**Kick-off: hotel delivery robot**

Hotels want to send takeaway meals, towels and small orders from the lobby to guest rooms without staff riding the lifts. We will build a self-driving delivery robot with one lockable compartment. The guest opens it at the room door. Plan for 1,500 robots a year.

**Carrying**
- Payload 15 kg.
- The compartment takes a bag 200 mm wide, 250 mm deep and 280 mm high.
- Its floor is at least 450 mm above the ground, so guests need not stoop.
- Half a litre of spilled drink stays in the compartment while the robot stands level.

**Getting about**
- It passes a 600 mm gap and can turn round in it.
- At most 1,100 mm high and 60 kg empty.
- At least 1 m/s on carpet and tile, indoors, at 10 to 35 °C.
- Ramps of 10 degrees, steps of 10 mm and lift gaps of 35 mm, fully loaded, forwards and backwards.
- 7 hours' running on a charge.
- Staff can change the battery without dismantling the robot.

**Safety**
- It finds its own way in an unaltered building and sees obstacles over at least 200 degrees while it drives.
- When it creeps up to a lift or charger, it stops on touching something ahead or behind.
- A stop button brings it to a controlled halt. It must also hold itself on the ramp when power fails.
- The powered door presses on a hand with no more than 30 N, and stays inside the robot's outline as it opens.

Guests and children will stand close to it, so it should look calm and closed, with no visible screws at the front. Processes and suppliers are open.

**Design reasoning**

**What the corridor asks for**

I take 50 kg as the empty mass, so 65 kg loaded. On a 10 degree ramp gravity pulls with 65 × 9.81 × sin 10° = 111 N. The robot must also mount steps in reverse, because it often backs out of a lift.

The 600 mm gap settles the plan. If the drive wheels sat 150 mm behind the middle of a 520 mm robot, its nose would sweep a circle of 820 mm. With the wheels on the centre line, a round robot turns inside its own outline. I choose a base 502 mm in diameter inside a 510 mm skirt, 520 mm long over the bumpers.

**Stacking heavy things low and food high**

The battery lies on the chassis, the computer and boards stand above it, and the compartment comes on top. The bay's floor ends up 546 mm above the ground. Putting the bay at the bottom would lower the load but miss the 450 mm limit.

The frame is a stack of plates: a 4 mm steel chassis, a 3 mm steel deck, then aluminium decks on spacers and slotted posts. The plates are laser-cut, and bent where they need tabs, because 1,500 a year does not justify stamping tools of this size. The shells carry none of the payload.

**A slit for the lidar**

A lidar on the top would scan at nearly a metre and pass over suitcases and small children. I put it in a 22 mm slit between base and body, with its beam 301 mm above the floor. Posts and cables cross the slit inside a wedge behind the lidar, which leaves 240 degrees open.

A depth camera and five ultrasonic pairs look for what the lidar's plane misses. Four sensors look down for stairs. They look only 56 mm past the castors, but stopping from 1.2 m/s at 1.5 m/s² takes 0.48 m, and 0.12 m more if the robot needs 0.1 s to react. So the camera also watches the floor 0.6 m ahead of the castors. That lies 20 degrees below its axis, and its view reaches down 25. Where floor is missing, the robot stops. Nothing looks so far to the rear, so the controller holds reversing to 0.25 m/s, which stops in 46 mm, the same 0.1 s included.

**Keeping grip without rocking the lidar**

Six wheels on a rigid frame would lift the drive wheels at every sill. Sprung castors would cure that but tilt the lidar. So four 75 mm swivel castors are bolted straight to the chassis, and the two drive wheels ride on one sprung axle.

Each spring presses with 180 N at 90 mm from the pivot, and the tyre stands at 140 mm. That gives 116 N, and with the weight of motor, wheel and arm about 160 N under each tyre. The axle swings 7 degrees each way, or 17 mm at the wheel.

Traction also loads or unloads the tyre, by pivot height over pivot distance. At 42 mm high and 140 mm ahead this is 0.3 of the traction. A pivot at axle height would give 0.6.

A 25 mm cross tube joins the two 10 mm steel arms, so the 400 mm track steadies the robot sideways. With the whole loaded robot on one wheel, 640 N acts 46 mm outside the arm. The twist stresses the plate to about 34 MPa beside the spring seat.

**Motors and brakes**

- **Ramp:** each wheel needs 111 / 2 × 0.085 = 4.7 N m, plus about 0.8 N m for carpet. The hub motors give 6 N m continuously and 12 N m at peak.
- **Speed:** 135 rpm on a 170 mm tyre is 1.2 m/s.
- **Holding:** a spring-applied 8 N m brake on each axle closes when its current fails. A button on the back releases both, so staff can push the robot.
- **Grip:** reversing up the ramp is the worst case. It takes 130 N from tyres that carry 320 − 0.3 × 130 = 281 N, a friction of 0.46.

**Steps in reverse**

Loaded, the two leading castors carry about 175 N. To climb 10 mm they need 0.93 of that, 163 N, and carpet adds 19 N. In reverse, at friction 0.6, the tyres give only 162 N, so the castors alone would stall.

I add a 50 mm wheel at nose and tail, 4 mm off the floor. It meets the step first and needs about 126 N, or 145 N on carpet. With axle springs of 150 N the leading castors would carry 195 N, and this wheel would need 159 N on carpet from tyres that give 142 N. The price of 180 N is that the empty robot's castors carry 170 N instead of 210 N, so it leans sooner. The same wheels catch the robot when it pitches. The trailing castors have no such wheel ahead. They carry about 318 × 145 / 330 = 140 N, which takes 130 N, or 149 N on carpet, and the tilt on the step loads them further.

**A door that needs no room**

A hinged door as wide as the 330 mm doorway would swing that far into the corridor. Mine is a curved shell that turns 103 degrees round the robot's centre line, into the space between cargo liner and body.

Two aluminium carriers, below and above, each run on an arc track with three grooved acetal rollers. The inner roller is set against the track to take out play. A 40 tooth brass pinion drives a moulded acetal sector at 9:1. Their backlash of 0.65 mm leaves room for the acetal to grow when warm.

On a 10 degree ramp the door's own weight, about 1.1 kg, asks some 0.3 N m. The drive gives 3 N m continuously. A current limit caps it at 5 N m, which in a steady push is at most 5 / 0.208 = 24 N, at the upper end of the door's edge. A solenoid bolt locks the shut door until the guest unlocks it on the touchscreen on top. Its spring holds it out, because a bolt held by current would leave the goods unguarded whenever the robot is off. Staff then turn a key switch on the back, which draws the bolt while they open or shut the door by hand. If the battery is flat, they plug in the charger first.

**Feeling a touch**

The skirt is two moulded arcs, each on two sliding rods. Springs hold it out with about 17 N, rising to 32 N. After 2 mm a rod breaks a light beam, and after 7 mm the arc lands on a steel plate. The robot must stop in the 5 mm between them. From 0.04 m/s it rolls 4 mm in the 0.1 s that it needs to react, and 0.5 mm more at 1.5 m/s², so the controller lets it creep up to a lift or charger at 0.04 m/s. Faster than that, it must rely on its sensors.

**Skins**

Shells, bumpers, liner and door are injection moulded. Vacuum forming needs cheaper tools, but screw bosses, pegs and seam laps would have to be glued on. Each shell is split at the sides. The front halves hang on pegs and on screws driven from behind, so the front shows none. The bay has a silicone tray that lifts out for washing.

**Power and cables**

The battery holds 24 V × 30 Ah = 720 Wh. At an average of 100 W that is 7.2 hours. Drive power passes a 30 A fuse and a contactor. The stop button first orders a ramp-down, then about 0.8 s later cuts the drive and drops the brakes.

Cables cross the slit inside the wedge and climb behind the liner in one bundle. Motor leads have a free bow at the swinging axle. Leads to the top have slack, so it can be lifted and unplugged.

**Assembly and service**

Running gear goes on the chassis first, then battery, base deck, bumpers, neck and front base shell. Body deck, cargo bay and door follow, then the remaining shells and the top. To change the battery, staff undo four hatch screws and two thumb screws, unplug it and slide it out to the rear.

**Check against the brief**

The model below still lacks the larger battery, the wider stance, the tray's ribs or higher rim, and the contact strips named here. All hold up its release, the stance first, and so do the trial of the stair watch and the sum for the trailing castors.

- Payload 15 kg: met; the drive is sized for 65 kg.
- Bag 200 × 250 × 280 mm: met; the tray's floor is 238 mm wide and over 260 mm deep, and the bay is 327 mm high above it.
- Bay floor: met, 546 mm.
- Spill: met on the level in an empty tray; 0.07 m² × 8 mm is 0.56 litre. A watertight bag takes up 0.4 litre of that, so the tray needs ribs under the bag or a higher rim.
- Gap and turning: met, 520 mm, and 540 mm with the wider stance.
- Height: met, 967 mm.
- Mass: met by estimate, about 50 kg, and 52 kg with the larger battery.
- Speed: met, 1.2 m/s.
- Ramp: met for brake torque, 8 N m against 4.9 at 67 kg; the motors then need 5.7 of their continuous 6 N m, so the carpet's drag must be measured, and above 1.1 N m a long ramp asks for stronger motors; grip to be tested.
- Steps and lift gaps: to be tested; in reverse on carpet a step takes at least 149 N of the 162 N that the tyres give at a friction of 0.6, and below 0.54 the robot stalls, so the tyres' friction must be measured. The trailing castors' load, with tilt and the larger battery, must be worked out before release; if it is too much, they must grow.
- Running time: missed once the battery ages, and the average of 100 W is still to be tested; 7.2 hours leaves nothing to spare. Worn to 80% it lasts 5.8 hours, so it must grow to 700 / 0.8 = 875 Wh, some 1.5 kg more. Bridge and hatch leave its 4.4 litre case little room to grow, so it must be checked whether cells can pack 200 Wh into each litre.
- Temperature: to be tested, with the filtered fan running.
- Battery change: met; the 170 mm battery passes between tabs 176 mm apart.
- Finding its way: to be tested, stairs included.
- Field of view: met, 240 degrees; behind the robot only ultrasonic pairs look.
- Touch: to be tested for the skirt, at 0.04 m/s or less, ahead and behind only; missed above 92 mm, where the shells need contact strips to feel a table's edge; the sides feel nothing.
- Stop button and power failure: brake torque met; stopping distance and grip to be tested.
- Door: 24 N, met by calculation for a steady push; the blow of the moving door and its motor, geared 243:1, is still to be calculated and measured, and above 30 N the door must run slower; it stays inside the outline.
- No visible screws at the front: met.

The main weakness is a hard shove at the top. Empty, the robot tips diagonally at about 490 N × 148 / 930 = 78 N, and sooner as its springs let it lean. A wider stance does not fit inside the skirt. So skirt, drive wheels and castors must all move out 10 mm, which adds only 5 N and leaves 30 mm a side in the gap; a shove test must show whether low ballast is needed too, which would cost grip on steps. The castors' nuts already stand as near the chassis's bends as they may, so chassis, castors and bumper guides have to be laid out anew for it.

design.py (build123d, millimetres) builds the pieces and their assembly, and ends with product, the parts list, where each made piece names the folder of its shop programs. Its other words: bodies: what moves as one, the first standing still; joins: how the copies of a body hold; joints: a tree, each at 0 in the pose drawn; stops: copies that meet at the end of a range; couples: gears, screws, belts and cables; rolls: how it runs on the floor; springs: their two ends; cables: drawn only; order: each copy with the way it comes from, and how far; show: about six seconds of the product at work; along: threaded on before the wire is fixed; bends: pressed aside as the other moves; carries: the load of its use; yearly: how many are made in a year; spec: the ratings, loads, sizes and flows of such a product; drives: what moves each axis; tools: tool points with their payload. Part 1 of 4:

FILE: design.py
"""Hotel delivery robot: two braked hub motors on one sprung axle, four castors, a lidar slit and one cargo bay behind a turning door.

The front is -y and the axle lies along x. Bearings round the centre line count from the front toward +x.
"""

import functools
import math

from build123d import *


# ---- Skin
WALL = 3.5  # shells and bumpers
THIN_WALL = 3  # door, neck, liner and top carrier
DRAFT = 1
SHUT_OFF = 4  # the edges of openings and notches lean so far off the pull, so that a mould's halves shut on a taper
BLEND = THIN_WALL / 2  # inside corners between moulded walls; hidden outside corners have one wall more
SEAM = 0.6
SKIRT_R, SKIRT_FOOT_R = 255, 243
SKIRT_Z0, SKIRT_KNEE_Z, SKIRT_Z1 = 22, 58, 92
BUMPER_LEAD = 5  # each half of the skirt stands so much further out along its stroke, 9 proud of the base in all
BASE_R0, BASE_R1, BASE_MOUTH_R = 251, 249, 221
BASE_Z0, SHOULDER_Z, SLIT_Z = 94, 279, 290
BODY_R0, BODY_R1, BODY_FOOT_R, BODY_RIM_R = 239, 215, 230, 200
BODY_Z0, BODY_Z1 = 312, 962
BASE_LAP, BODY_LAP = (104, 262), (330, 936)  # the side seams are lapped between these heights
DOORWAY_W, DOORWAY_Z, DOORWAY_CORNER, EAR_CORNER = 330, 525, 45, 30
SILL_W, SILL_H, SILL_END_H, SILL_T, SILL_PEG_D = DOORWAY_W - 2 * DOORWAY_CORNER, 15, 8, 2.5, 6
SILL_PEG_Z = DOORWAY_Z + 7.5
LIGHT_Z, BROW_Z, LIGHT_R, LIGHT_HALF_ANGLE = 923, 932, 193.5, 56
CAP_R, CAP_Z0, CAP_Z1, BROW_R = 198.5, 938, 963, 23
COVER_R, COVER_T = 174, 2
SCREEN_W, SCREEN_L, SCREEN_T, SCREEN_Y, SCREEN_Z = 235, 150, 12, -30, 955
SONAR_Z, SONAR_PITCH, SONAR_D, SLEEVE_D = 238, 32, 16, 20
SONARS = ((0, SONAR_Z), *[(bearing, SONAR_Z + 8) for bearing in (120, 165, -165, -120)])  # bearing and height
CAMERA_Z, WINDOW_D, WINDOW_Y = 180, 46, 246
NECK_R, NECK_NOSE, LIDAR_VIEW = 214, (55, -135), 240  # the wedge in the lidar's blind sector
HATCH_W, HATCH_Z1 = 225, 228
BASE_RIB_Z, BODY_RIB_Z = 145, 430
STRIP_L, STRIP_W, STRIP_T, STRIP_Y, STUD_X = 120, 10, 1.5, 236, 45  # charging strips
STRIP_ZS = (139, 155, 171)
PANEL_HOLE_D = 22.3  # IEC 60947-5-1 panel switches
STOP_SEAT, KEY_SEAT, RELEASE_SEAT, SWITCH_SEAT, SOCKET_SEAT = PANEL_SEATS = (212, 860), (218, 760), (220, 700), (222, 640), (224, 580)  # y and z on the rear shell
VENT_ZS = [*range(336, 409, 9), *range(452, 490, 9)]  # air inlet and outlet
MIC_AT, SPEAKER_AT, MIC_R = (-60, 105), (60, 105), 29
ANTENNAS = ((0, -135, 0), (150, 10, 90), (-150, 10, 90))  # x, y and turn

# Outlines of the skin as (radius, height, corner radius)
SKIRT = ((0, 2 * SKIRT_Z0 - SKIRT_KNEE_Z), (2 * SKIRT_FOOT_R - SKIRT_R, 2 * SKIRT_Z0 - SKIRT_KNEE_Z), (SKIRT_R, SKIRT_KNEE_Z, 110), (SKIRT_R, 150), (0, 150))
BASE = ((0, 40), (BASE_R0 + 0.6, 40), (BASE_R1, SHOULDER_Z, 16), (2 * BASE_MOUTH_R - BASE_R1, 2 * SLIT_Z - SHOULDER_Z), (0, 2 * SLIT_Z - SHOULDER_Z))
BODY = ((0, BODY_Z0), (BODY_R0, BODY_Z0, 10), (BODY_R1, BODY_Z1, 18), (0, BODY_Z1))


def pairs(*spots):
    """Each spot and its mirror image across the middle plane."""
    return [(side * x, *rest) for x, *rest in spots for side in (1, -1)]


def corners(x, y, about=(0, 0)):
    return [(about[0] + u, about[1] + v) for u, v in pairs((x, -y), (x, y))]


def shifted(spots, by):
    return [(x + by[0], y + by[1]) for x, y in spots]


def polar(r, bearing):
    return r * math.sin(math.radians(bearing)), -r * math.cos(math.radians(bearing))


# ---- Frame: the height of each plate's underside, and its thickness
CLEAR = {3: 3.4, 4: 4.5, 5: 5.5, 6: 6.6}  # ISO 273 clearance holes
LOOSE = 5.2  # M4 holes that take up the scatter of large mouldings and of bends
CLINCH = {4: (5.4, 7.9, 2), 5: (6.4, 8.7, 2), 6: (8.7, 11, 4)}  # clinch nuts: hole, body and height
DOWEL_D, POST_DOWEL_D, DOWEL_FIT = 4, 6, 0.02  # ISO 2338 pins; holes are reamed so much under for a press fit, or over for a slip fit
DOWEL_SEAT, POST_DOWEL_SEAT = DOWEL_D - DOWEL_FIT, POST_DOWEL_D - DOWEL_FIT
INSERTS = {4: (5.6, 8.1, 10.5), 5: (6.4, 9.5, 12.6)}  # heat-set inserts: hole, length and boss
CHASSIS_Z, CHASSIS_T, CHASSIS_R = 100, 4, 242
DECK_Z, DECK_T = 264, 3
BODY_DECK_Z, BODY_DECK_R = 313, 224
CARGO_DECK_Z, PLATE_T, CARGO_DECK_R = 531, 4, 208
TOP_PLATE_Z, TOP_PLATE_R = 894, 197
SHEET_T, SLIT_LINER_T = 2, 1
SHORT_SPACER, LONG_SPACER, HEAD_SPACER = 8, 28, 34
CHASSIS_TOP, DECK_TOP, BODY_DECK_TOP = CHASSIS_Z + CHASSIS_T, DECK_Z + DECK_T, BODY_DECK_Z + DECK_T
CARGO_DECK_TOP, TOP_PLATE_TOP = CARGO_DECK_Z + PLATE_T, TOP_PLATE_Z + PLATE_T
HEAD_Z = TOP_PLATE_TOP + HEAD_SPACER
HEAD_TOP = HEAD_Z + SHEET_T
PILLAR_D, POST_W, POST_BORE, POST_HOLE, END_THREAD = 16, 20, 5, 6.1, 16
NECK_SPACER_D, NECK_SPACER_WALL = 12, 3
PILLARS = corners(108, 120)
LOWER_POSTS = corners(90, 80)
UPPER_POSTS = pairs((163, -60), (80, 155))
LOWER_POST_DOWELS, UPPER_POST_DOWELS = (shifted(posts, (0, POST_W / 2 - 1)) for posts in (LOWER_POSTS, UPPER_POSTS))  # in a slot of each post, to clock it
NECK_SPACERS = pairs((130, -50), (130, 110))
NECK_WELLS = pairs((70, -165), (60, 165))
HEAD_SPACERS = pairs((70, -50), (70, 60))
CAP_WELLS = pairs((140, -50), (125, 70))
CATCHES, CATCH_D, CATCH_T, KEEPER_T = pairs((70, -135), (110, 115)), 10, 3, 1  # magnets hold the cover over the top's screws
NOTCH_D, NOTCH_AT = 24, (0, COVER_R + 2, CAP_Z1 - 3.5)  # a finger gets under the cover here
GROMMET_HOLE, CHASSIS_GROMMET_HOLE = 40, 25
CHASSIS_WAYS = corners(131, 90)
SIGNAL_WAY, POWER_WAY, TRUNK_WAY = (0, -88), (0, 125), (-40, 166)
TRUNK_D, CLIP_FOOT_T, SLOT_LIP = 32, 3, 1.8
CLIP_FIX = [(UPPER_POSTS[3][0], UPPER_POSTS[3][1] + POST_W / 2, z) for z in (595, 790)]

# Shell fixings: the tabs' outer face, and (x, y, z) of the screws
# The front shells go on two pegs each, and are screwed near their seams, outboard of all that stands behind
BASE_TAB_Y, BODY_TAB_Y, HEAD_FRONT_Y, HEAD_REAR_Y = 200, 185, 82, 152
FRONT_X, REAR_X, HATCH_X, BODY_X, EAR_X, NAPE_X = 112, 128, 98, 115, 180, 100
BASE_SIDE, BODY_SIDE = (203, -105), (192, -95)
BASE_LOW_Z, BASE_HIGH_Z, BASE_TOP_Z, BODY_LOW_Z, BODY_SIDE_Z, BODY_HIGH_Z = 124, 205, 245, 340, 362, 942
TAB_W, WELL_D, WELL_FLOOR, PEG_D = 24, 10, 3, 8
FRONT_BASE_FIX = pairs((*BASE_SIDE, BASE_HIGH_Z), (*BASE_SIDE, BASE_TOP_Z))
BASE_PEGS, BODY_PEGS = pairs((FRONT_X, -BASE_TAB_Y, BASE_LOW_Z)), pairs((BODY_X, -BODY_TAB_Y, BODY_LOW_Z))
REAR_BASE_FIX = pairs((REAR_X, BASE_TAB_Y, BASE_LOW_Z), (REAR_X, BASE_TAB_Y, BASE_HIGH_Z))
HATCH_FIX = pairs((HATCH_X, BASE_TAB_Y, BASE_LOW_Z), (HATCH_X, BASE_TAB_Y, BASE_HIGH_Z))
FRONT_BODY_FIX = pairs((*BODY_SIDE, BODY_SIDE_Z), (EAR_X, -HEAD_FRONT_Y, BODY_HIGH_Z))
REAR_BODY_FIX = pairs((BODY_X, BODY_TAB_Y, BODY_LOW_Z), (NAPE_X, HEAD_REAR_Y, BODY_HIGH_Z))

# ---- Running gear
WHEEL_R, WHEEL_W, WHEEL_X, RIM_R = 85, 45, 200, 70
AXLE_D, AXLE_FLATS, AXLE_END_X = 16, 14, 128
STATOR_R, STACK_W, STATOR_SLOTS, MAGNETS, AIR_GAP, MAGNET_T = 60, 26, 27, 30, 0.6, 3
HUB_BORE, HUB_SEAT_D, HUB_BEARING_W, HUB_BEARING_X = 25, 37, 7, 11  # 6805
BRAKE_R, BRAKE_DISC_R, BRAKE_DISC_T = 47, 42, 2
# The pivot lies low and far ahead, so that traction changes a tyre's load by only 0.3 times as much.
# A cross tube ties both arms into one axle, so that the tyres' whole track holds the robot upright sideways.
ARM_X, ARM_T, ARM_EYE_R, ARM_SWING = 154, 10, 21, 7
PIVOT_Y, PIVOT_Z, PIVOT_D, PIVOT_EYE_R = -140, 42, 12, 16
ARM_BOSS_D, ARM_BOSS_L, BUSH_D = 22, 29, 14
TUBE_Y, TUBE_Z, TUBE_D, TUBE_WALL, TUBE_L = -88, 58, 25, 2.5, 2 * ARM_X + ARM_T + 8
FORK_W, FORK_H, FORK_T, FORK_L = 40, 80, 4, 30  # the pivot bracket, a slice of EN 10219 hollow section
FORK_HOLES = corners(7, 8)
FORK_SCREWS = [(x + u, y + v) for x, y in pairs((ARM_X, PIVOT_Y)) for u, v in FORK_HOLES]
CUT_PLAY = 0.4  # round what sits in a laser-cut hole or slot
ROD_X, ROD_Y, ROD_D, ROD_GUIDE_D = 127, -50, 10, 22
RODS = pairs((ROD_X, ROD_Y))
SEAT_Z, SEAT_T, SEAT_TAB_W, SEAT_TRAVEL = 56, 8, 20, 12  # the spring seat's top
BUFFER_D, BUFFER_H, BUFFER_WASHER_T = 20, 6, 1.5
ROD_FOOT_Z, ROD_SHOULDER_Z = SEAT_Z - SEAT_T - SEAT_TRAVEL - BUFFER_H, SEAT_Z + SEAT_TRAVEL + BUFFER_H
SPRING_D, SPRING_WIRE, SPRING_COILS, SPRING_FREE = 31, 3, 5, 68  # 180 N at the drawn length
CASTORS = corners(68, 165)  # they swivel inside the skirt, and their clinch nuts keep 1.5 d from the chassis's edges and bends
CASTOR_R, CASTOR_TRAIL, CASTOR_HOLES, CASTOR_PLATE_T, CASTOR_WASHER_T = 37.5, 20, corners(26, 18), 2.5, 1.6
CASTOR_SCREWS = [spot for castor in CASTORS for spot in shifted(CASTOR_HOLES, castor)]
# Anti-tip wheels at nose and tail ride just off the floor, and lead the castors over sills and gaps
TIP_Y, TIP_R, TIP_LIFT, TIP_H, TIP_PLATE_W, TIP_HOLES = 212, 25, 4, 70, 46, corners(16, 16)
TIPS = [(0, -TIP_Y), (0, TIP_Y)]
TIP_SCREWS = [spot for tip in TIPS for spot in shifted(TIP_HOLES, tip)]
NOSE_Z, NOSE_W, NOSE_HALF_ANGLE = TIP_LIFT + TIP_H, 25, 36  # the plates that carry each bumper's middle and end its stroke
NOSE_TOP = NOSE_Z + CHASSIS_T
CLIFF_R, CLIFF_BEARINGS, CLIFF_SIZE = 232, (30, -30, 150, -150), (18, 10, 9)
BUMPER_TRAVEL, BUMPER_GAP, BUMPER_BOSS_Y, BUMPER_RIBS = 7, 8, 153, (-76, -54, -32, 32, 54, 76)
BUMPER_END_Y = BUMPER_LEAD - BUMPER_GAP / 2
GUIDE_X, GUIDE_Y, GUIDE_Z, GUIDE_W, GUIDE_L, GUIDE_H = 190, 123, 80, 26, 20, 30
GUIDE_D, GUIDE_BORE = 8, 8.5  # the play takes up the moulding's scatter
GUIDE_HOLES = pairs((8.5, 0))
GUIDE_SCREWS = [(x + u, y + v) for x, y in corners(GUIDE_X, GUIDE_Y) for u, v in GUIDE_HOLES]
RETURN_L = BUMPER_BOSS_Y - GUIDE_Y - GUIDE_L / 2
RETURN_D, RETURN_WIRE, RETURN_COILS, RETURN_FREE = 12.6, 1, 6, 28
BUMPER_SWITCHES, SWITCH_HOLES, SWITCH_EAR_T, SWITCH_SPACER = corners(GUIDE_X, 101), 26, 2.5, 10
BUMPER_SWITCH_SCREWS = [(x + side * SWITCH_HOLES / 2, y) for x, y in BUMPER_SWITCHES for side in (1, -1)]
CLIFF_SCREWS = [spot for a in CLIFF_BEARINGS for spot in shifted([polar(SWITCH_HOLES / 2, a + turn) for turn in (90, -90)], polar(CLIFF_R, a))]

# ---- Battery and electrics
BATTERY_W, BATTERY_L, BATTERY_H, BATTERY_SOCKET_Z = 170, 240, 108, 86
TRAY_TOP, RUNNER_T, BATTERY_PAD_T, PAD_SQUEEZE = CHASSIS_TOP + SHEET_T, 4, 6, 1.5
BATTERY_Z = TRAY_TOP + RUNNER_T
STOP_W, STOP_FOOT, STOP_SCREWS = 70, 37, corners(22, 148)  # the screws stand clear of the handle
BRIDGE_W, BRIDGE_L, BRIDGE_Z = 184, 224, BATTERY_Z + BATTERY_H + BATTERY_PAD_T - PAD_SQUEEZE
BRIDGE_TOP = BRIDGE_Z + SHEET_T
BRIDGE_SCREWS = corners(104, 92)
EAR_T = 3  # mounting ears of the bought units
UNIT_Z = 168  # driver, contactor and main fuse hang on the bridge's walls, and face the base shells
DRIVER_AT, DRIVER_SIZE, DRIVER_HOLES = (-BRIDGE_W / 2, 0, UNIT_Z), (130, 97, 31), corners(71, 30)
CONTACTOR_AT, CONTACTOR_SIZE, SMALL_HOLES = (BRIDGE_W / 2, -15, UNIT_Z + 15), (30, 32, 26), pairs((21, 0))
FUSE_AT, FUSE_SIZE = (BRIDGE_W / 2, 50, UNIT_Z + 15), (26, 36, 20)
COMPUTER_AT, COMPUTER_SIZE, COMPUTER_HOLES = (0, 15), (150, 120, 52), corners(55, 66)
UNIT_STUDS = [(x, y + u, z + v) for (x, y, z), fixing in ((DRIVER_AT, DRIVER_HOLES), (CONTACTOR_AT, SMALL_HOLES), (FUSE_AT, SMALL_HOLES)) for u, v in fixing]
COMPUTER_STUDS = shifted(COMPUTER_HOLES, COMPUTER_AT)
LIDAR_Y, LIDAR_W, LIDAR_HOLES = -170, 60, corners(22, 22)
LIDAR_Z = DECK_Z - LONG_SPACER
LIDAR_HANGERS = corners(45, 20, (0, LIDAR_Y + 8))  # screws from below level the scan plane against springs
CAMERA_BACK_Y, CAMERA_FEET, CAMERA_HOLES = -190, pairs((14, -170)), pairs((18, 0))
FAN_Y, FAN_Z, FAN_W, FAN_T, FAN_HOLES, DUCT_W = 212, 372, 80, 25, corners(35.75, 35.75), 89
STRIP_NUT_T, LUG_T, WAVE_T = 2.4, 0.8, 0.5
BOARD_T, STANDOFF_L, STANDOFF_D, BOARD_MARGIN, BOARD_HOLE = 1.6, 12, 4.2, 5, 3.2
# Each board: its middle, the underside of the plate that it stands on, its size, and its sockets
BOARDS = {
    "Power board": {"at": (-154, 29), "on": BODY_DECK_Z, "size": (96, 130), "sockets": {
        "battery": (26, 54), "dock": (-22, 54), "charger": (3, 54), "switch": (39, 17), "computer": (39, 1), "door": (42, -15), "controller": (42, -38),
        "stop": (-42, 8), "drive": (-42, -12), "brake 1": (-42, -30), "brake 2": (-42, -43), "screen": (2, -59), "lidar": (20, -59)}},
    "Controller board": {"at": (0, -146), "on": BODY_DECK_Z, "size": (150, 64), "sockets": {
        **{f"sonar {k + 1}": (x, -25) for k, x in enumerate((0, 20, 40, -40, -20))},
        **{f"bumper {k + 1}": spot for k, spot in enumerate(corners(57, 8))},
        **{f"cliff {k + 1}": spot for k, spot in enumerate(corners(68, 10))},
        "supply": (-40, 24), "fan": (-38, 10), "driver": (26, 24), "computer": (40, 24), "battery": (53, 24), "door": (40, 10)}},
    "Door board": {"at": (162, 12), "on": BODY_DECK_Z, "size": (64, 90), "sockets": {
        "motor": (0, -37), "bus": (-25, -22), "supply": (0, 37), "lock": (26, -30), "shut": (25, -18), "open": (25, 0), "light": (25, 20)}},
}

# ---- Cargo bay and door gear
LINER_W, LINER_H, LINER_BACK_Y, LINER_CORNER, LINER_PAD_T, MAT_T = 284, 337, 140, 22, 4, 4
MAT_RIM_H, MAT_FLARE = 12, 53  # the mat is a tray that holds half a litre
LINER_Z = CARGO_DECK_TOP + LINER_PAD_T
LINER_SCREWS = pairs((60, -130), (60, 100))
DOOR_INSET, DOOR_HALF_ANGLE, DOOR_SWING, DOOR_SHOULDER = 8.5, 54, 103, 12
LINER_INSET = DOOR_INSET + THIN_WALL + 3
BRUSH_W, BRUSH_BEARING, BRUSH_Z = 7, 52.5, 513
TRACK_R, TRACK_W, TRACK_ENDS = 168, 16, (-40, 144)
TRACK_SCREWS = [polar(TRACK_R, -37 + 44.5 * k) for k in range(5)]
TRACK_DOWELS = [polar(TRACK_R, a) for a in (TRACK_ENDS[0] + 20, TRACK_ENDS[1] - 20)]
TRACK_SLOT, TRACK_SLOT_TURN = 1.5, sum(TRACK_ENDS) / 2  # the second dowel's slot is so much longer than wide, and points at the first
ROLLER_D, ROLLER_TREAD_D, ROLLER_W, ROLLER_GROOVE, ROLLER_SPACER = 22, 18, 9, PLATE_T + 1, 3  # the groove takes up the lengths of door and posts
BEARING_BORE, BEARING_D, BEARING_W = 4, 13, 5  # 624
ROLLER_OFFSET = (TRACK_W + ROLLER_TREAD_D) / 2 + 0.05
ROLLERS = [polar(TRACK_R + ROLLER_OFFSET, -30), polar(TRACK_R + ROLLER_OFFSET, 30), polar(TRACK_R - ROLLER_OFFSET, 0)]
CARRIER_R0, CARRIER_R1, CARRIER_HALF_ANGLE = 140, 195, 50
LOWER_TRACK_Z = CARGO_DECK_Z - SHORT_SPACER - PLATE_T / 2  # middle planes
UPPER_TRACK_Z = TOP_PLATE_TOP + SHORT_SPACER + PLATE_T / 2
CARRIER_OFFSET = BEARING_W / 2 + ROLLER_SPACER + PLATE_T  # from there to the carrier's far face
DOOR_Z0, DOOR_Z1 = LOWER_TRACK_Z - CARRIER_OFFSET, UPPER_TRACK_Z + CARRIER_OFFSET
LUG_R = 186
DOOR_LUGS = pairs(polar(LUG_R, 15), polar(LUG_R, 44))
VANE_R, VANE_ANGLE = 147, 47
END_SWITCH_BEARINGS = (-VANE_ANGLE, VANE_ANGLE + DOOR_SWING)
END_SWITCH_SCREWS = [polar(VANE_R + side * SWITCH_HOLES / 2, a) for a in END_SWITCH_BEARINGS for side in (1, -1)]
END_STOP_R, END_STOP_D, END_STOP_H = 185, 12, 20
END_STOP_ANGLE = CARRIER_HALF_ANGLE + math.degrees(math.asin(END_STOP_D / 2 / END_STOP_R))
END_STOPS = [polar(END_STOP_R, -END_STOP_ANGLE), polar(END_STOP_R, END_STOP_ANGLE + DOOR_SWING)]
LOCK_SIZE, LOCK_HOLES, BOLT_D, BOLT_STROKE = (24, 36, 27), pairs((18, 0)), 8, 10
LOCK_R = CARRIER_R0 - 6 - LOCK_SIZE[1] / 2
LOCK_PLACE = Rot(0, 0, CARRIER_HALF_ANGLE) * Pos(BOLT_D / 2 + 0.5, -LOCK_R, TOP_PLATE_TOP)  # the bolt stands behind the shut door's upper carrier
LOCK_SCREWS = [tuple((LOCK_PLACE * Pos(spot)).position)[:2] for spot in LOCK_HOLES]
MODULE, SECTOR_TEETH, PINION_TEETH = 1, 360, 40
SECTOR_BACKLASH, PINION_BACKLASH = 0.25, 0.4  # off each tooth, most off the brass: at 60 C the acetal's growth takes up to 0.57 of the sum
SECTOR_R0, SECTOR_HALF_ANGLE, SECTOR_T, SECTOR_WEB = 150, 56.5, 8, 4
SECTOR_TIP_R = MODULE * (SECTOR_TEETH / 2 + 1)
SECTOR_SCREWS = pairs(polar(162, 15), polar(162, 45))
SECTOR_DOWELS = pairs(polar(162, 28))
SECTOR_Z = DOOR_Z0 - SHORT_SPACER - SECTOR_T
PINION_BEARING, PINION_T, PINION_HUB_D, PINION_HUB_L, SHAFT_D = 52, 10, 20, 8, 8
PINION_AT = polar(MODULE * (SECTOR_TEETH + PINION_TEETH) / 2, PINION_BEARING)
PINION_Z = SECTOR_Z - 1
MOTOR_Z = PINION_Z - PINION_HUB_L - 2.5 - DECK_T  # the gearbox's face
MOTOR_HOLES, MOTOR_PILOT_D, MOTOR_L = [polar(17.5, 45 + 90 * k) for k in range(4)], 25, 100
MOTOR_FIX_ZS = (MOTOR_Z - 40, MOTOR_Z - 58)
MOTOR_POST_X, MOTOR_POST_Y = LOWER_POSTS[0][0], LOWER_POSTS[0][1] - POST_W / 2

# Turned pieces as (radius, length along the axis), from the free end back
PIN_R, PIN_GROOVE_Z, PIN_L = PIVOT_D / 2 - 0.025, FORK_W + 0.6, FORK_W + 5
PIVOT_PIN = ((PIN_R - 0.8, PIN_L), (PIN_R, PIN_L - 0.8), (PIN_R, 0), (7.5, 0), (7.5, -3))
PIN_GROOVE = (4.5, PIN_GROOVE_Z, 1.15)  # DIN 6799 9
SLIDE_R, BUMPER_ROD_L, BUMPER_THREAD_L = GUIDE_D / 2 - 0.02, 50, 8  # the tip breaks its switch's beam after 2 mm
BUMPER_ROD = ((SLIDE_R - 0.6, BUMPER_ROD_L), (SLIDE_R, BUMPER_ROD_L - 0.6), (SLIDE_R, RETURN_L - BUMPER_TRAVEL - 1), (5, RETURN_L - BUMPER_TRAVEL - 1), (5, 0))
ROD_GROOVE = (3, RETURN_L + GUIDE_L, 0.75)  # DIN 6799 6

X, Y, Z = Vector(1, 0, 0), Vector(0, 1, 0), Vector(0, 0, 1)
ON_BASE = (Align.CENTER, Align.CENTER, Align.MIN)
SLOPE = math.tan(math.radians(DRAFT))


# ---------------------------------------------------------------- Features that many pieces share
def body_r(z):
    return BODY_R0 + (BODY_R1 - BODY_R0) * (z - BODY_Z0) / (BODY_Z1 - BODY_Z0)


def base_r(z):
    (r0, z0), (r1, z1, _) = BASE[1:3]
    return r0 + (r1 - r0) * (z - z0) / (z1 - z0)


def facing(at, way):
    """The place of a piece whose own z points that way."""
    way = Vector(way)
    return Plane(at, x_dir=Y if abs(way.X) > 0.999 else X - way * way.X, z_dir=way).location


def revolved(*rows):
    """A solid about z from an outline of (radius, height) or (radius, height, corner radius)."""
    with BuildPart() as part:
        with BuildSketch(Plane.XZ) as outline:
            Polygon(*[row[:2] for row in rows], align=None)
            for r, z, corner in (row for row in rows if len(row) == 3):
                fillet(outline.vertices().sort_by_distance((r, z, 0))[0], corner)
        revolve(axis=Axis.Z)
    return part.part


@functools.cache
def form(rows, inset=0):
    """The solid of a skin's outline, or of the same outline set in by a wall."""
    points = [Vector(*row[:2]) for row in rows]
    normals = [Z.cross(b - a).normalized() for a, b in zip(points, points[1:])]
    moved = [p + (m + n) * (inset / (1 + m.dot(n))) for p, m, n in zip(points, normals[:1] + normals, normals + normals[-1:])]
    return revolved(*[(p.X, p.Y, *[corner - inset for corner in row[2:]]) for p, row in zip(moved, rows)])


def block(x, y, z):
    """A box between three pairs of limits."""
    return Solid.make_box(*(max(v) - min(v) for v in (x, y, z)), Plane((min(x), min(y), min(z))))


def rod(at, way, d, length):
    return Solid.make_cylinder(d / 2, length, Plane(at, z_dir=way))


def peg(at, way, d, length=90):
    """A boss or core pin that widens by the draft as it goes."""
    return Solid.make_cone(d / 2, d / 2 + length * SLOPE, length, Plane(at, z_dir=way))


def arc_band(r0, r1, start, end):
    """The part of a ring between two bearings."""
    with BuildSketch() as band:
        with BuildLine():
            for r in (r0, r1):
                ThreePointArc(polar(r, start), polar(r, (start + end) / 2), polar(r, end))
            for bearing in (start, end):
                Line(polar(r0, bearing), polar(r1, bearing))
        make_face()
    return band.sketch


def flange(heel, out, way, width, height, t):
    """A right-angle bend of inside radius t and its leg. heel: the middle of the line where the two outer faces would meet."""
    with BuildPart() as part:
        with BuildSketch(Plane(heel, x_dir=-out, z_dir=way.cross(out))):
            with Locations((2 * t, 2 * t)):
                Circle(2 * t)
                Circle(t, mode=Mode.SUBTRACT)
            Rectangle(2 * t, 2 * t, align=Align.MIN, mode=Mode.INTERSECT)
            with Locations((0, 2 * t)):
                Rectangle(t, height - 2 * t, align=Align.MIN)
        extrude(amount=width / 2, both=True)
        fillet(part.edges().filter_by(Axis((0, 0, 0), out)).group_by(Axis((0, 0, 0), way))[-1], 3)
    return part.part


def holes(spots, d):
    """Round holes in the sketch at hand."""
    with Locations(*spots):
        Circle(d / 2, mode=Mode.SUBTRACT)


def cross_holes(spots, d, way=Y):
    """Holes through the upright legs of the part at hand."""
    add([rod(Vector(spot) - way * 5, way, d, 10) for spot in spots], mode=Mode.SUBTRACT)


def junction(part, *solids):
    """The edges of the part at hand along which the skins of these solids meet."""
    return [edge for edge in part.edges() if all(solid.shell().distance_to(edge @ 0.5) < 0.01 for solid in solids)]


def board_holes(name):
    return corners(*(side / 2 - BOARD_MARGIN for side in BOARDS[name]["size"]))


def standoffs(name):
    return shifted(board_holes(name), BOARDS[name]["at"])


def tooth_gap(teeth, backlash):
    """One gap of a 20 degree involute wheel, centred on +x."""
    pitch_r, pressure = MODULE * teeth / 2, math.radians(20)
    involute = lambda angle: math.tan(angle) - angle

    def flank(r, side):
        half = (math.pi * MODULE / 2 + backlash) / 2 / pitch_r + involute(math.acos(min(1, pitch_r * math.cos(pressure) / r))) - involute(pressure)
        return r * math.cos(half), side * r * math.sin(half)

    radii = (pitch_r - 1.25 * MODULE, pitch_r, pitch_r + 1.1 * MODULE)
    with BuildSketch() as gap:
        with BuildLine():
            for side in (1, -1):
                ThreePointArc(*[flank(r, side) for r in radii])
            for r in radii[::2]:
                Line(flank(r, 1), flank(r, -1))
        make_face()
    return gap.sketch


# ---------------------------------------------------------------- Shells
ACROSS = (-300, 300)


def lap(radius, z0, z1, outer, inner, depth):
    """The strips along both side seams, between two depths under the skin."""
    with BuildPart() as part:
        with BuildSketch(Plane.XZ):
            Polygon((radius(z0) - inner, z0), (radius(z0) - outer, z0), (radius(z1) - outer, z1), (radius(z1) - inner, z1), align=None)
            mirror(about=Plane.YZ)
        extrude(amount=depth)
    return part.part


def rebates(radius, z0, z1):
    return lap(radius, z0, z1, 1.7, WALL + 1, 3.3)


def tongues(radius, z0, z1):
    return lap(radius, z0 + 1, z1 - 1, 1.9, WALL - 0.1, 3)


def hoop_rib(radius, z, end):
    """Stiffens a half shell, and ends short of the seams."""
    root = radius(z) - WALL
    return revolved((root - 7, z - 0.7), (root + 1, z - 1.05), (root + 1, z + 1.05), (root - 7, z + 0.7)) & block(ACROSS, (end * 60, end * 300), (0, 1000))


def insert_bosses(skin, spots, size=4):
    """Hollow bosses from the tabs forward to the wall, for heat-set inserts; both sides are drafted 1 in 100."""
    bore, length, d = INSERTS[size]
    boss = revolved((bore / 2, 0), (d / 2, 0), (d / 2 + 0.9, 90), (bore / 2 - 0.9, 90)) - rod((0, 0, 0), Z, bore, length + 1)
    for spot in spots:
        add(facing(spot, -Y) * boss & skin)


def locating_pegs(skin, spots):
    """Hollow bosses that bear on the front tabs, each with a tapered spigot through its tab."""
    spigot = revolved((2.3, -7), (PEG_D / 2 - 0.6, -7), (PEG_D / 2 - 0.1, -5), (PEG_D / 2, 0), (PEG_D / 2 + 1.3, 0), (PEG_D / 2 + 1.8, 50), (1.7, 50))
    for spot in spots:
        add(facing(spot, -Y) * spigot & skin)


def well_pockets(spots):
    return [peg(Vector(spot) + Y * WELL_FLOOR, Y, WELL_D) for spot in spots]


def screw_wells(rows, spots):
    """Sunken screw seats from the rear wall in to the tabs."""
    for spot in spots:
        add(peg(spot, Y, WELL_D + 4.4) & form(rows, WALL / 2))
    add(well_pockets(spots), mode=Mode.SUBTRACT)
    cross_holes(spots, LOOSE)


def sonar_places():
    """The mouth of each transducer, looking in."""
    return [Rot(0, 0, a) * facing((side * SONAR_PITCH / 2, 0.7 - base_r(z), z), Y) for a, z in SONARS for side in (1, -1)]


def opening(r, z0, z1):
    """A round opening through both half shells, whose edge runs out straight to each seam."""
    with BuildPart() as part:
        with BuildSketch(Plane.XY.offset(z0)):
            with BuildLine():
                for middle in (0, 180):
                    ThreePointArc(*[polar(r, middle + side * (90 - SHUT_OFF)) for side in (-1, 0, 1)])
                    Polyline(polar(r, middle + 90 - SHUT_OFF), polar(r / math.cos(math.radians(SHUT_OFF)), middle + 90), polar(r, middle + 90 + SHUT_OFF))
            make_face()
        extrude(amount=z1 - z0, dir=Z)
    return part.part


@functools.cache
def base_room():
    return form(BASE, WALL) + opening(BASE_MOUTH_R, 100, 400)


@functools.cache
def body_room():
    return form(BODY, WALL) + opening(BODY_FOOT_R, 200, 330) + opening(BODY_RIM_R, 900, 1050)


def hatch_outline(gap):
    with BuildPart() as part:
        with BuildSketch(Plane.XZ):
            RectangleRounded(HATCH_W + 2 * gap, 2 * (HATCH_Z1 + gap), 10 + gap)
        extrude(amount=-300)
    return part.part


def window_pocket():
    return peg((0, -WINDOW_Y, CAMERA_Z), -Y, WINDOW_D + 0.4)


def make_front_base_shell(drilled=True):
    with BuildPart() as part:
        add(form(BASE))
        add(base_room(), mode=Mode.SUBTRACT)
        add(hoop_rib(base_r, BASE_RIB_Z, -1))
        add(block(ACROSS, (-300, 0), (BASE_Z0, 300)), mode=Mode.INTERSECT)
        add(rebates(base_r, *BASE_LAP), mode=Mode.SUBTRACT)
        insert_bosses(form(BASE, WALL / 2), FRONT_BASE_FIX)
        locating_pegs(form(BASE, WALL / 2), BASE_PEGS)
        # Sunken seat and aperture of the camera window
        add(peg((0, 2.5 - WINDOW_Y, CAMERA_Z), -Y, WINDOW_D + 4) & form(BASE, WALL / 2))
        add([window_pocket(), rod((0, 5 - WINDOW_Y, CAMERA_Z), -Y, WINDOW_D - 10, 10)], mode=Mode.SUBTRACT)
        if drilled:
            add([at * rod((0, 0, -5), Z, SLEEVE_D, 15) for at in sonar_places()[:2]], mode=Mode.SUBTRACT)
    return part.part


def make_rear_base_shell(drilled=True):
    with BuildPart() as part:
        add(form(BASE))
        add(base_room(), mode=Mode.SUBTRACT)
        add(hoop_rib(base_r, BASE_RIB_Z, 1))
        add(block(ACROSS, (0, 300), (BASE_Z0, 300)), mode=Mode.INTERSECT)
        add(tongues(base_r, *BASE_LAP))
        add(hatch_outline(SEAM), mode=Mode.SUBTRACT)
        screw_wells(BASE, REAR_BASE_FIX)
        if drilled:
            add([at * rod((0, 0, -5), Z, SLEEVE_D, 15) for at in sonar_places()[2:]], mode=Mode.SUBTRACT)
    return part.part


def strip_pocket(wall=0):
    """The recess that keeps the charging strips behind the skin."""
    with BuildPart() as part:
        with BuildSketch(Plane((0, STRIP_Y - wall, STRIP_ZS[1]), x_dir=X, z_dir=Y)):
            RectangleRounded(STRIP_L + 14 + 2 * wall, 56 + 2 * wall, 6 + wall)
        extrude(amount=25, taper=-5)
        fillet(part.faces().sort_by(Axis.Y)[0].edges(), BLEND + wall)
    return part.part


def make_battery_hatch():
    with BuildPart() as part:
        add(form(BASE))
        add(base_room(), mode=Mode.SUBTRACT)
        add(hatch_outline(0), mode=Mode.INTERSECT)
        split(bisect_by=Plane.XY.offset(BASE_Z0))
        screw_wells(BASE, HATCH_FIX)
        add(strip_pocket(THIN_WALL) & form(BASE, WALL / 2))
        fillet(junction(part, strip_pocket(THIN_WALL), base_room()), BLEND)
        add(strip_pocket(), mode=Mode.SUBTRACT)
        cross_holes(pairs(*[(STUD_X, STRIP_Y, z) for z in STRIP_ZS]), CLEAR[3])
    return part.part


def doorway():
    """The opening seen from the front: a U whose sides round over into the two ears."""
    half, top = DOORWAY_W / 2, BODY_Z1 + 0.5
    with BuildPart() as part:
        with BuildSketch(Plane.XZ) as outline:
            side = [(half, DOORWAY_Z), (half, top), (BODY_R0, top), (BODY_R0, top + 20)]
            Polygon(*side, *[(-x, z) for x, z in reversed(side)], align=None)
            fillet(outline.vertices().group_by(Axis.Y)[0], DOORWAY_CORNER)
            fillet([v for v in outline.vertices().group_by(Axis.Y)[-2] if abs(v.X) < half + 1], EAR_CORNER)
        extrude(amount=300)
    return part.part


def body_band(outer, inner, z0, z1):
    """A ring that follows the body's cone, between two depths under the skin."""
    return revolved((body_r(z0) - inner, z0), (body_r(z0) - outer, z0), (body_r(z1) - outer, z1), (body_r(z1) - inner, z1))


def make_front_body_shell():
    with BuildPart() as part:
        add(form(BODY))
        add(body_room(), mode=Mode.SUBTRACT)
        add(hoop_rib(body_r, BODY_RIB_Z, -1))
        add(block(ACROSS, (-300, 0), (300, 1000)), mode=Mode.INTERSECT)
        add(rebates(body_r, *BODY_LAP), mode=Mode.SUBTRACT)
        add(doorway(), mode=Mode.SUBTRACT)
        insert_bosses(form(BODY, WALL / 2), FRONT_BODY_FIX)
        locating_pegs(form(BODY, WALL / 2), BODY_PEGS)
        # Ledge behind the sill, with the hole for its peg
        add(body_band(SILL_T, SILL_T + WALL, DOORWAY_Z - THIN_WALL, DOORWAY_Z + 20) & sill_outline(1.5, -10))
        add(rod((0, -200, SILL_PEG_Z), -Y, SILL_PEG_D, 40), mode=Mode.SUBTRACT)
    return part.part


def switch_pockets(wall=0):
    return [peg((0, y - wall, z), Y, (60 if (y, z) == STOP_SEAT else 34) + 2 * wall) for y, z in PANEL_SEATS]


def fan_duct():
    """A collar from the inlet slots to the fan's wall, so that the fan draws only outside air, through its filter."""
    with BuildPart() as part:
        for wall, taper, mode in ((1.6, -DRAFT, Mode.ADD), (0, DRAFT, Mode.SUBTRACT)):
            with BuildSketch(Plane((0, FAN_Y + SEAM, FAN_Z), x_dir=X, z_dir=Y)):
                RectangleRounded(DUCT_W + 2 * wall, DUCT_W + 2 * wall, 4 + wall)
            extrude(amount=30, taper=taper, mode=mode)
    return part.part & form(BODY, WALL / 2)


def make_rear_body_shell():
    with BuildPart() as part:
        add(form(BODY))
        add(body_room(), mode=Mode.SUBTRACT)
        add(hoop_rib(body_r, BODY_RIB_Z, 1))
        add(block(ACROSS, (0, 300), (300, 1000)), mode=Mode.INTERSECT)
        add(tongues(body_r, *BODY_LAP))
        screw_wells(BODY, REAR_BODY_FIX)
        add(fan_duct())
        for seat in switch_pockets(THIN_WALL):
            add(seat & form(BODY, WALL / 2))
        add(switch_pockets(), mode=Mode.SUBTRACT)
        cross_holes([(0, *seat) for seat in PANEL_SEATS], PANEL_HOLE_D)
        with BuildSketch(Plane.XZ):
            with Locations(*pairs(*[(22, z) for z in VENT_ZS])):
                SlotOverall(38, 4)
        extrude(amount=-300, mode=Mode.SUBTRACT)
    return part.part


def sill_outline(inset=0, foot=0.3):
    """The sill from the front: straight below, and bowed above, so that it thins toward its ends."""
    half, z = SILL_W / 2 - inset, DOORWAY_Z - inset
    with BuildPart() as part:
        with BuildSketch(Plane.XZ.offset(188)) as outline:
            with BuildLine():
                ThreePointArc((-half, z + SILL_END_H), (0, z + SILL_H), (half, z + SILL_END_H))
                Polyline((half, z + SILL_END_H), (half, z + foot), (-half, z + foot), (-half, z + SILL_END_H))
            make_face()
            fillet(outline.vertices().group_by(Axis.Y)[-1], 4)
        extrude(amount=50, taper=DRAFT)
    return part.part


def make_door_sill():
    back = SILL_T - body_r(SILL_PEG_Z)
    with BuildPart() as part:
        add(body_band(0, SILL_T, DOORWAY_Z - 5, DOORWAY_Z + 20))
        add(sill_outline(), mode=Mode.INTERSECT)
        add(rod((0, back - 0.5, SILL_PEG_Z), Y, SILL_PEG_D - 0.2, 3.5))
        add(rod((0, back + 0.2, SILL_PEG_Z), Y, 3, 5), mode=Mode.SUBTRACT)
    return part.part


def bumper_rib(x, face_z, way):
    """A finger over or under the nose plate, which takes a foot or a lifting hand off the rods."""
    wall_y = math.sqrt((SKIRT_R - WALL) ** 2 - x ** 2)
    with BuildPart() as part:
        for y, gap, t, height in ((wall_y - BUMPER_TRAVEL - 6, 0.7, 1.8, 6), (wall_y + 5, 0.3, 2.4, 13)):
            with BuildSketch(Plane.XZ.offset(y)), Locations((x, face_z + way * (gap + height / 2))):
                Rectangle(t, height)
        loft()
    return part.part & form(SKIRT, WALL / 2)


def run_out(round_solid):
    """The front half of a round solid, carried straight on at the draft to the bumper's ends."""
    with BuildPart() as part:
        add(round_solid)
        extrude(Pos(0, 0, -50) * arc_band(100, 300, DRAFT - 90, 90 - DRAFT), amount=250, dir=Z, mode=Mode.INTERSECT)
        for end in part.faces().group_by(Axis.Y)[-1]:
            extrude(end, amount=2 * BUMPER_LEAD)
        split(bisect_by=Plane.XZ.offset(-BUMPER_END_Y))
    return part.part


def make_bumper():
    """Built round the centre of its own arc."""
    with BuildPart() as ring:
        add(form(SKIRT))
        add(form(SKIRT, WALL), mode=Mode.SUBTRACT)
        # Both edges slope, for draft, from a flat land on which the mould parts
        add(revolved((SKIRT_FOOT_R - WALL - 8, SKIRT_Z0), (SKIRT_FOOT_R - 2, SKIRT_Z0), (SKIRT_FOOT_R - WALL + 24, SKIRT_Z0 + 3),
                     (SKIRT_R + 8, SKIRT_Z1 - 2), (SKIRT_R - 2, SKIRT_Z1), (SKIRT_R - 24, SKIRT_Z1)), mode=Mode.INTERSECT)
    with BuildPart() as part:
        add(run_out(ring.part))
        add(hoop_rib(lambda z: SKIRT_R + 1, SKIRT_Z1 - 2.5, -1))  # also closes the gap under the base shell
        insert_bosses(form(SKIRT, WALL / 2), pairs((GUIDE_X, BUMPER_LEAD - BUMPER_BOSS_Y, GUIDE_Z)), 5)
        add([bumper_rib(x, z, way) for x in BUMPER_RIBS for z, way in ((NOSE_Z, -1), (NOSE_TOP, 1))])
    return part.part


DOOR_TOP = DOOR_Z1 + THIN_WALL
DOOR = ((0, 400), (body_r(400) - DOOR_INSET, 400), (body_r(DOOR_TOP) - DOOR_INSET, DOOR_TOP, DOOR_SHOULDER), (0, DOOR_TOP))


def door_ledge(z, out):
    """An inward rim with four lugs that lap a carrier's face at z; their other side is drafted."""
    tip_r, root_r, wall_r, back = LUG_R - 8, CARRIER_R1 + 0.5, body_r(z) - DOOR_INSET - 1, z + out * THIN_WALL
    rim_r = wall_r - 4 if out < 0 else CARRIER_R1 - 0.5
    flare = [(wall_r, z + 0.5), (wall_r, back - 0.5)] if out < 0 else []
    with BuildPart() as part:
        add(revolved((tip_r, z), (root_r, z), *flare, (root_r, back + 0.1 * out), (tip_r, back - 0.15 * out)))
        with BuildSketch(Plane.XY.offset(z)):
            Circle(rim_r)
            with Locations(*shifted(DOOR_LUGS, (0, 6))):
                Trapezoid(20, 80, 87, align=(Align.CENTER, Align.MAX), mode=Mode.SUBTRACT)
        extrude(amount=THIN_WALL + 2, both=True, mode=Mode.SUBTRACT)
    return part.part


def door_room():
    return form(DOOR, THIN_WALL) + rod((0, 0, TOP_PLATE_Z), Z, 2 * CARRIER_R1, 100)


def make_door(drilled=True):
    with BuildPart() as part:
        add(form(DOOR))
        add(door_room(), mode=Mode.SUBTRACT)
        add(revolved((150, 300), (260, 300), (260, DOOR_Z0 - 3.5), (150, DOOR_Z0 - 8)), mode=Mode.SUBTRACT)  # the lower edge slopes, for draft
        add([door_ledge(DOOR_Z0, -1), door_ledge(DOOR_Z1, 1)])
        extrude(arc_band(150, 260, -DOOR_HALF_ANGLE, DOOR_HALF_ANGLE), amount=1000, dir=Z, mode=Mode.INTERSECT)
        if drilled:
            cross_holes([(*spot, z) for spot in DOOR_LUGS for z in (DOOR_Z0, DOOR_Z1)], CLEAR[4], Z)
    return part.part


def blind_sector(inset=0):
    """What lies behind the lidar's field of view."""
    x, y = NECK_NOSE
    side = [(x, y), (300, y + (300 - x) * math.tan(math.radians(LIDAR_VIEW / 2 - 90))), (300, 300)]
    with BuildSketch() as sector:
        Polygon(*side, *[(-u, v) for u, v in reversed(side)], align=None)
        if inset:
            offset(amount=-inset, kind=Kind.INTERSECTION)
    return sector.sketch


def neck_form(inset=0):
    """What lies under the neck's upper skin, or under its lower one: the slit's floor, and on it the wedge behind the lidar."""
    floor = Plane.XY.offset(SLIT_Z - inset)
    with BuildPart() as part:
        with BuildSketch(floor) as wedge:
            Circle(NECK_R - inset)
            add(blind_sector(inset), mode=Mode.INTERSECT)
            fillet(wedge.vertices().filter_by_position(Axis.Y, -NECK_R, -1), 2 * (BLEND + THIN_WALL) - inset)
        extrude(amount=BODY_Z0 - SLIT_Z, taper=2 * DRAFT)
        fillet(part.faces().sort_by(Axis.Z)[-1].edges(), BLEND + THIN_WALL - inset)
        add(block(ACROSS, ACROSS, (200, SLIT_Z - inset)))
        fillet(part.faces().filter_by(Plane.XY).sort_by(Axis.Z)[1].inner_wires()[0].edges(), BLEND + inset)
    return part.part


def upright_pockets(spots, z):
    return [peg((*spot, z + WELL_FLOOR), Z, WELL_D) for spot in spots]


def make_neck():
    with BuildPart() as part:
        with BuildSketch(Plane.XY.offset(SLIT_Z - THIN_WALL)):
            Circle(BASE_MOUTH_R - SEAM)
            holes([(0, LIDAR_Y)], LIDAR_W)
        extrude(amount=50)
        add(neck_form(), mode=Mode.INTERSECT)
        add(neck_form(THIN_WALL), mode=Mode.SUBTRACT)
        add([peg((x, y, DECK_TOP), Z, WELL_D + 4.4, (SLIT_Z if y < 0 else BODY_Z0) - DECK_TOP - 1) for x, y in NECK_WELLS])
        add(upright_pockets(NECK_WELLS, DECK_TOP), mode=Mode.SUBTRACT)
        with BuildSketch(Plane.XY.offset(DECK_TOP)):
            with Locations(*LOWER_POSTS):
                RectangleRounded(POST_W + 3, POST_W + 3, 2)
            for spots, d in ((NECK_SPACERS, NECK_SPACER_D + 2), ((SIGNAL_WAY, POWER_WAY), GROMMET_HOLE + 10), (NECK_WELLS, LOOSE)):
                with Locations(*spots):
                    Circle(d / 2)
        extrude(amount=50, mode=Mode.SUBTRACT)
    return part.part


def make_lower_slit_liner():
    with BuildPart() as part:
        with BuildSketch():
            Circle(BASE_MOUTH_R - 1)
            Rectangle(DOORWAY_W, 500, mode=Mode.INTERSECT)
            add(blind_sector(-BLEND - 0.5), mode=Mode.SUBTRACT)
            holes([(0, LIDAR_Y)], LIDAR_W)
            holes(NECK_WELLS[:2], WELL_D + 1)
        extrude(amount=SLIT_LINER_T)
    return part.part


def make_upper_slit_liner():
    with BuildPart() as part:
        with BuildSketch():
            Circle(BODY_FOOT_R - SEAM)
            with BuildSketch(mode=Mode.SUBTRACT):
                Circle(NECK_R - 12)
                add(blind_sector(10), mode=Mode.INTERSECT)
        extrude(amount=SLIT_LINER_T)
    return part.part


def cap_form(inset=0):
    """The rounded brow, and behind the ears a collar that fills the shells' rim."""
    z0, collar_z, corner = CAP_Z0 - inset, BODY_Z1 - 5 - inset, [BLEND] if inset else []
    with BuildPart() as part:
        add(revolved((0, z0), (BODY_RIM_R - SEAM - inset, z0), (BODY_RIM_R - 1 - inset, collar_z, *corner), (0, collar_z)))
        split(bisect_by=Plane((0, inset - 98, CAP_Z0), z_dir=(0, 1, -0.2)))
        add(revolved((0, z0), (CAP_R - inset, z0), (CAP_R - inset - 0.8, CAP_Z1 - inset, BROW_R - inset), (0, CAP_Z1 - inset)))
    return part.part


def screen_pocket(wall=0):
    """The screen lies on the flat of its floor; its sides blend into the top under the cover."""
    room, brim = BLEND + wall, 2 * (BLEND + THIN_WALL)
    with BuildPart() as part:
        with BuildSketch(Plane((0, SCREEN_Y, SCREEN_Z - wall))):
            RectangleRounded(SCREEN_W + 2 * room, SCREEN_L + 2 * room, 6 + room)
        extrude(amount=CAP_Z1 - SCREEN_Z, taper=-2 * DRAFT)
        fillet(part.faces().sort_by(Axis.Z)[0].edges(), BLEND + wall)
        with BuildSketch(Plane((0, SCREEN_Y, CAP_Z1 - wall))):
            RectangleRounded(SCREEN_W + 2 * brim, SCREEN_L + 2 * brim, 6 + brim)
        extrude(amount=1)
        fillet(part.faces().filter_by(Plane.XY).sort_by(Axis.Z)[1].inner_wires()[0].edges(), BLEND + THIN_WALL - wall)
    return part.part


def cap_notches():
    """Room for the shells' upper fixings."""
    with BuildPart() as part:
        with BuildSketch(Plane.XY.offset(CAP_Z0 - 1)):
            with Locations(*pairs((EAR_X + 1, -82))):
                Rectangle(24, 40)
            with Locations(*pairs((NAPE_X, 170))):
                Rectangle(20, 40)
        extrude(amount=14, taper=SHUT_OFF)
    return part.part


CATCH_Z = CAP_Z1 - KEEPER_T - CATCH_T


def cap_pockets():
    return [screen_pocket(), peg(NOTCH_AT, Z, NOTCH_D), *upright_pockets(CAP_WELLS, HEAD_TOP), *[peg((*spot, CATCH_Z), Z, CATCH_D + 0.3) for spot in CATCHES]]


def over_door(ring):
    """The part of a ring that spans the doorway."""
    with BuildPart() as part:
        add(ring)
        extrude(arc_band(150, 260, -LIGHT_HALF_ANGLE, LIGHT_HALF_ANGLE), amount=1000, dir=Z, mode=Mode.INTERSECT)
    return part.part

def make_top_carrier():
    with BuildPart() as part:
        add(cap_form())
        add(cap_form(THIN_WALL), mode=Mode.SUBTRACT)
        add(screen_pocket(THIN_WALL))
        add([peg((*spot, HEAD_TOP), Z, WELL_D + 4.4, CAP_Z1 - HEAD_TOP - 1) for spot in CAP_WELLS])
        add([peg((*spot, CATCH_Z - 2), Z, CATCH_D + 4.4, 5) for spot in CATCHES])
        add(peg(Vector(NOTCH_AT) - Z * 2.5, Z, NOTCH_D + 4.4) & cap_form(THIN_WALL / 2))
        add(over_door(revolved((CAP_R - THIN_WALL + 0.1, BROW_Z), (CAP_R - 0.1, BROW_Z), (CAP_R, CAP_Z0), (CAP_R - 0.1, CAP_Z0 + 1), (CAP_R - THIN_WALL - 0.1, CAP_Z0 + 1))))
        add(cap_pockets(), mode=Mode.SUBTRACT)
        with BuildSketch(Plane.XY.offset(HEAD_TOP)):
            with Locations((0, SCREEN_Y)):
                RectangleRounded(SCREEN_W - 30, SCREEN_L - 30, 10)
            with Locations(*CAP_WELLS):
                Circle(LOOSE / 2)
            with Locations(SPEAKER_AT):
                Circle(17)
            with Locations(MIC_AT), PolarLocations(MIC_R, 6):
                Circle(2)
        extrude(amount=40, mode=Mode.SUBTRACT)
        add(cap_notches(), mode=Mode.SUBTRACT)
    return part.part


def make_top_cover():
    with BuildPart() as part:
        with BuildSketch():
            Circle(COVER_R)
            with Locations((0, SCREEN_Y)):
                RectangleRounded(SCREEN_W + 2, SCREEN_L + 2, 7, mode=Mode.SUBTRACT)
            for middle, r, count in ((MIC_AT, MIC_R, 6), (SPEAKER_AT, 0, 1), (SPEAKER_AT, 7, 6), (SPEAKER_AT, 14, 12)):
                with Locations(middle), PolarLocations(r, count):
                    Circle(1.6, mode=Mode.SUBTRACT)
        extrude(amount=COVER_T)
    return part.part


def make_light_band():
    lip_r = CAP_R - THIN_WALL - 0.3
    return over_door(revolved((LIGHT_R + 0.2, LIGHT_Z), (CAP_R - 0.75, LIGHT_Z, 1), (CAP_R - 0.5, BROW_Z), (lip_r, BROW_Z),
                              (lip_r - 0.1, BROW_Z + 2), (LIGHT_R + 0.05, BROW_Z + 2), (LIGHT_R, BROW_Z)))


def liner_tub(inset=0):
    """The bay widens toward its mouth by the draft, and is tipped by as much, so that its floor is level."""
    tipped = Pos(0, LINER_BACK_Y - 6, LINER_Z) * Rot(-DRAFT, 0, 0) * Pos(0, -inset, LINER_H / 2)
    side = inset * (1 - SLOPE)
    with BuildPart() as part:
        with BuildSketch(Plane(tipped * Plane.XZ.location)):
            RectangleRounded(LINER_W - 2 * side, LINER_H - 2 * side, LINER_CORNER - side)
        extrude(amount=400, taper=-DRAFT)
        fillet(part.faces().sort_by(Axis.Y)[-1].edges(), 12 - inset)
    return part.part


def liner_room():
    """The bay and what lies ahead of it, with the mouth's edge rounded."""
    ahead = body_band(-250, LINER_INSET, 450, 1000) & block(ACROSS, (-400, -60), (400, 1100))
    with BuildPart() as part:
        add([liner_tub(THIN_WALL), ahead])
        fillet(junction(part, liner_tub(THIN_WALL), ahead), BLEND + THIN_WALL)
    return part.part


def make_cargo_liner():
    half = DOORWAY_W / 2 + 3
    # A frame round the mouth hides the posts and the upper track
    frame = body_band(0, LINER_INSET + THIN_WALL, LINER_Z - 2, UPPER_TRACK_Z) & block((-half, half), (-300, 0), (0, 1000))
    with BuildPart() as part:
        add([liner_tub(), frame])
        fillet(junction(part, liner_tub(), body_band(-150, LINER_INSET + THIN_WALL, 500, 950)), BLEND)
        add(liner_room(), mode=Mode.SUBTRACT)
        cross_holes([(*spot, LINER_Z) for spot in LINER_SCREWS], CLEAR[4], Z)
    return part.part


def bay_floor():
    with BuildSketch() as floor:
        Circle(CARGO_DECK_R - 12)
        with Locations((0, LINER_BACK_Y - 28)):
            Rectangle(LINER_W - 2 * LINER_CORNER - 2, 400, align=(Align.CENTER, Align.MAX), mode=Mode.INTERSECT)
        fillet(floor.vertices(), 20)
    return floor.sketch


def mat_hollow():
    with BuildPart() as part:
        extrude(Pos(0, 0, MAT_T) * bay_floor(), amount=MAT_RIM_H, taper=-MAT_FLARE)
    return part.part


def make_cargo_mat():
    """A closed tray that keeps a spill in the bay, and lifts out to be washed."""
    with BuildPart() as part:
        extrude(bay_floor(), amount=MAT_RIM_H, taper=-MAT_FLARE)
        add(mat_hollow(), mode=Mode.SUBTRACT)
        add([rod((*spot, 0), Z, 9, 2.4) for spot in LINER_SCREWS], mode=Mode.SUBTRACT)  # the screws' heads locate it
    return part.part


def make_liner_pad():
    with BuildPart() as part:
        with BuildSketch():
            add(bay_floor())
            holes(LINER_SCREWS, 8.4)
            holes(LOWER_POSTS, 14)
        extrude(amount=LINER_PAD_T)
    return part.part


def make_charging_strip():
    with BuildPart() as part:
        with BuildSketch():
            SlotOverall(STRIP_L, STRIP_W)
            holes(pairs((STUD_X, 0)), 3)
        extrude(amount=STRIP_T)
    return part.part


# ---------------------------------------------------------------- Frame
def deck_outline(r, tab_y, t, tongue=0, side_tab=None):
    """A disc, cut straight where its tabs bend: at front and rear but for a tongue in the middle, and ahead of each side tab."""
    with BuildSketch() as outline:
        Rectangle(2 * r + 2, 2 * (tab_y - 2 * t))
        if tongue:
            Rectangle(tongue, 2 * r + 2)
        Circle(r, mode=Mode.INTERSECT)
        if side_tab:
            x, y = side_tab
            with Locations(*pairs((x - TAB_W / 2 - 2 * t + 50, y + 2 * t - 50))):
                RectangleRounded(100, 100, t, mode=Mode.SUBTRACT)
    return outline.sketch


def rear_tabs(heel_z, way, hole_z, t, d):
    """The two tabs that carry the rear base shell and the hatch."""
    for side in (1, -1):
        add(flange((side * (REAR_X + HATCH_X) / 2, BASE_TAB_Y, heel_z), Y, way, REAR_X - HATCH_X + 20, abs(hole_z - heel_z) + 10, t))
    cross_holes(pairs((REAR_X, BASE_TAB_Y, hole_z), (HATCH_X, BASE_TAB_Y, hole_z)), d)


def front_tabs(spots, plate_z, t, d):
    """The two tabs of a plate that take a front shell's pegs or screws at these spots, the farthest first."""
    spots = [(x, y, z - plate_z) for x, y, z in spots]
    for x, y, z in spots[:2]:
        heel_z, way = (0, Z) if z > 0 else (t, -Z)
        add(flange((x, y, heel_z), -Y, way, TAB_W, abs(z - heel_z) + 10, t))
    cross_holes(spots, d)


def make_chassis():
    with BuildPart() as part:
        with BuildSketch():
            add(deck_outline(CHASSIS_R, BASE_TAB_Y, CHASSIS_T, tongue=120))
            # Bays for each wheel, its brake and arm, and its lead
            with BuildSketch(mode=Mode.SUBTRACT) as bays:
                for x, y0, y1 in ((WHEEL_X - WHEEL_W / 2 - 4, -WHEEL_R - 9, WHEEL_R + 6), (ARM_X - 9, -BRAKE_R - 21, BRAKE_R + 6), (100, -26, 30)):
                    with Locations((x, y0)):
                        Rectangle(260 - x, y1 - y0, align=Align.MIN)
                fillet(bays.vertices(), 1.9)
                mirror(about=Plane.YZ)
            holes(CASTOR_SCREWS, CLINCH[6][0])
            holes(PILLARS, CLEAR[6])
            holes(RODS, CLEAR[5])
            holes(FORK_SCREWS, CLEAR[4])
            holes(CHASSIS_WAYS, CHASSIS_GROMMET_HOLE)
            holes(TIP_SCREWS, 5)
            holes(GUIDE_SCREWS + STOP_SCREWS + BRIDGE_SCREWS + CAMERA_FEET, 4)
            holes(BUMPER_SWITCH_SCREWS, 3)
        extrude(amount=CHASSIS_T)
        front_tabs(BASE_PEGS, CHASSIS_Z, CHASSIS_T, PEG_D + 2 * CUT_PLAY)
        rear_tabs(0, Z, BASE_LOW_Z - CHASSIS_Z, CHASSIS_T, 4)
    return part.part
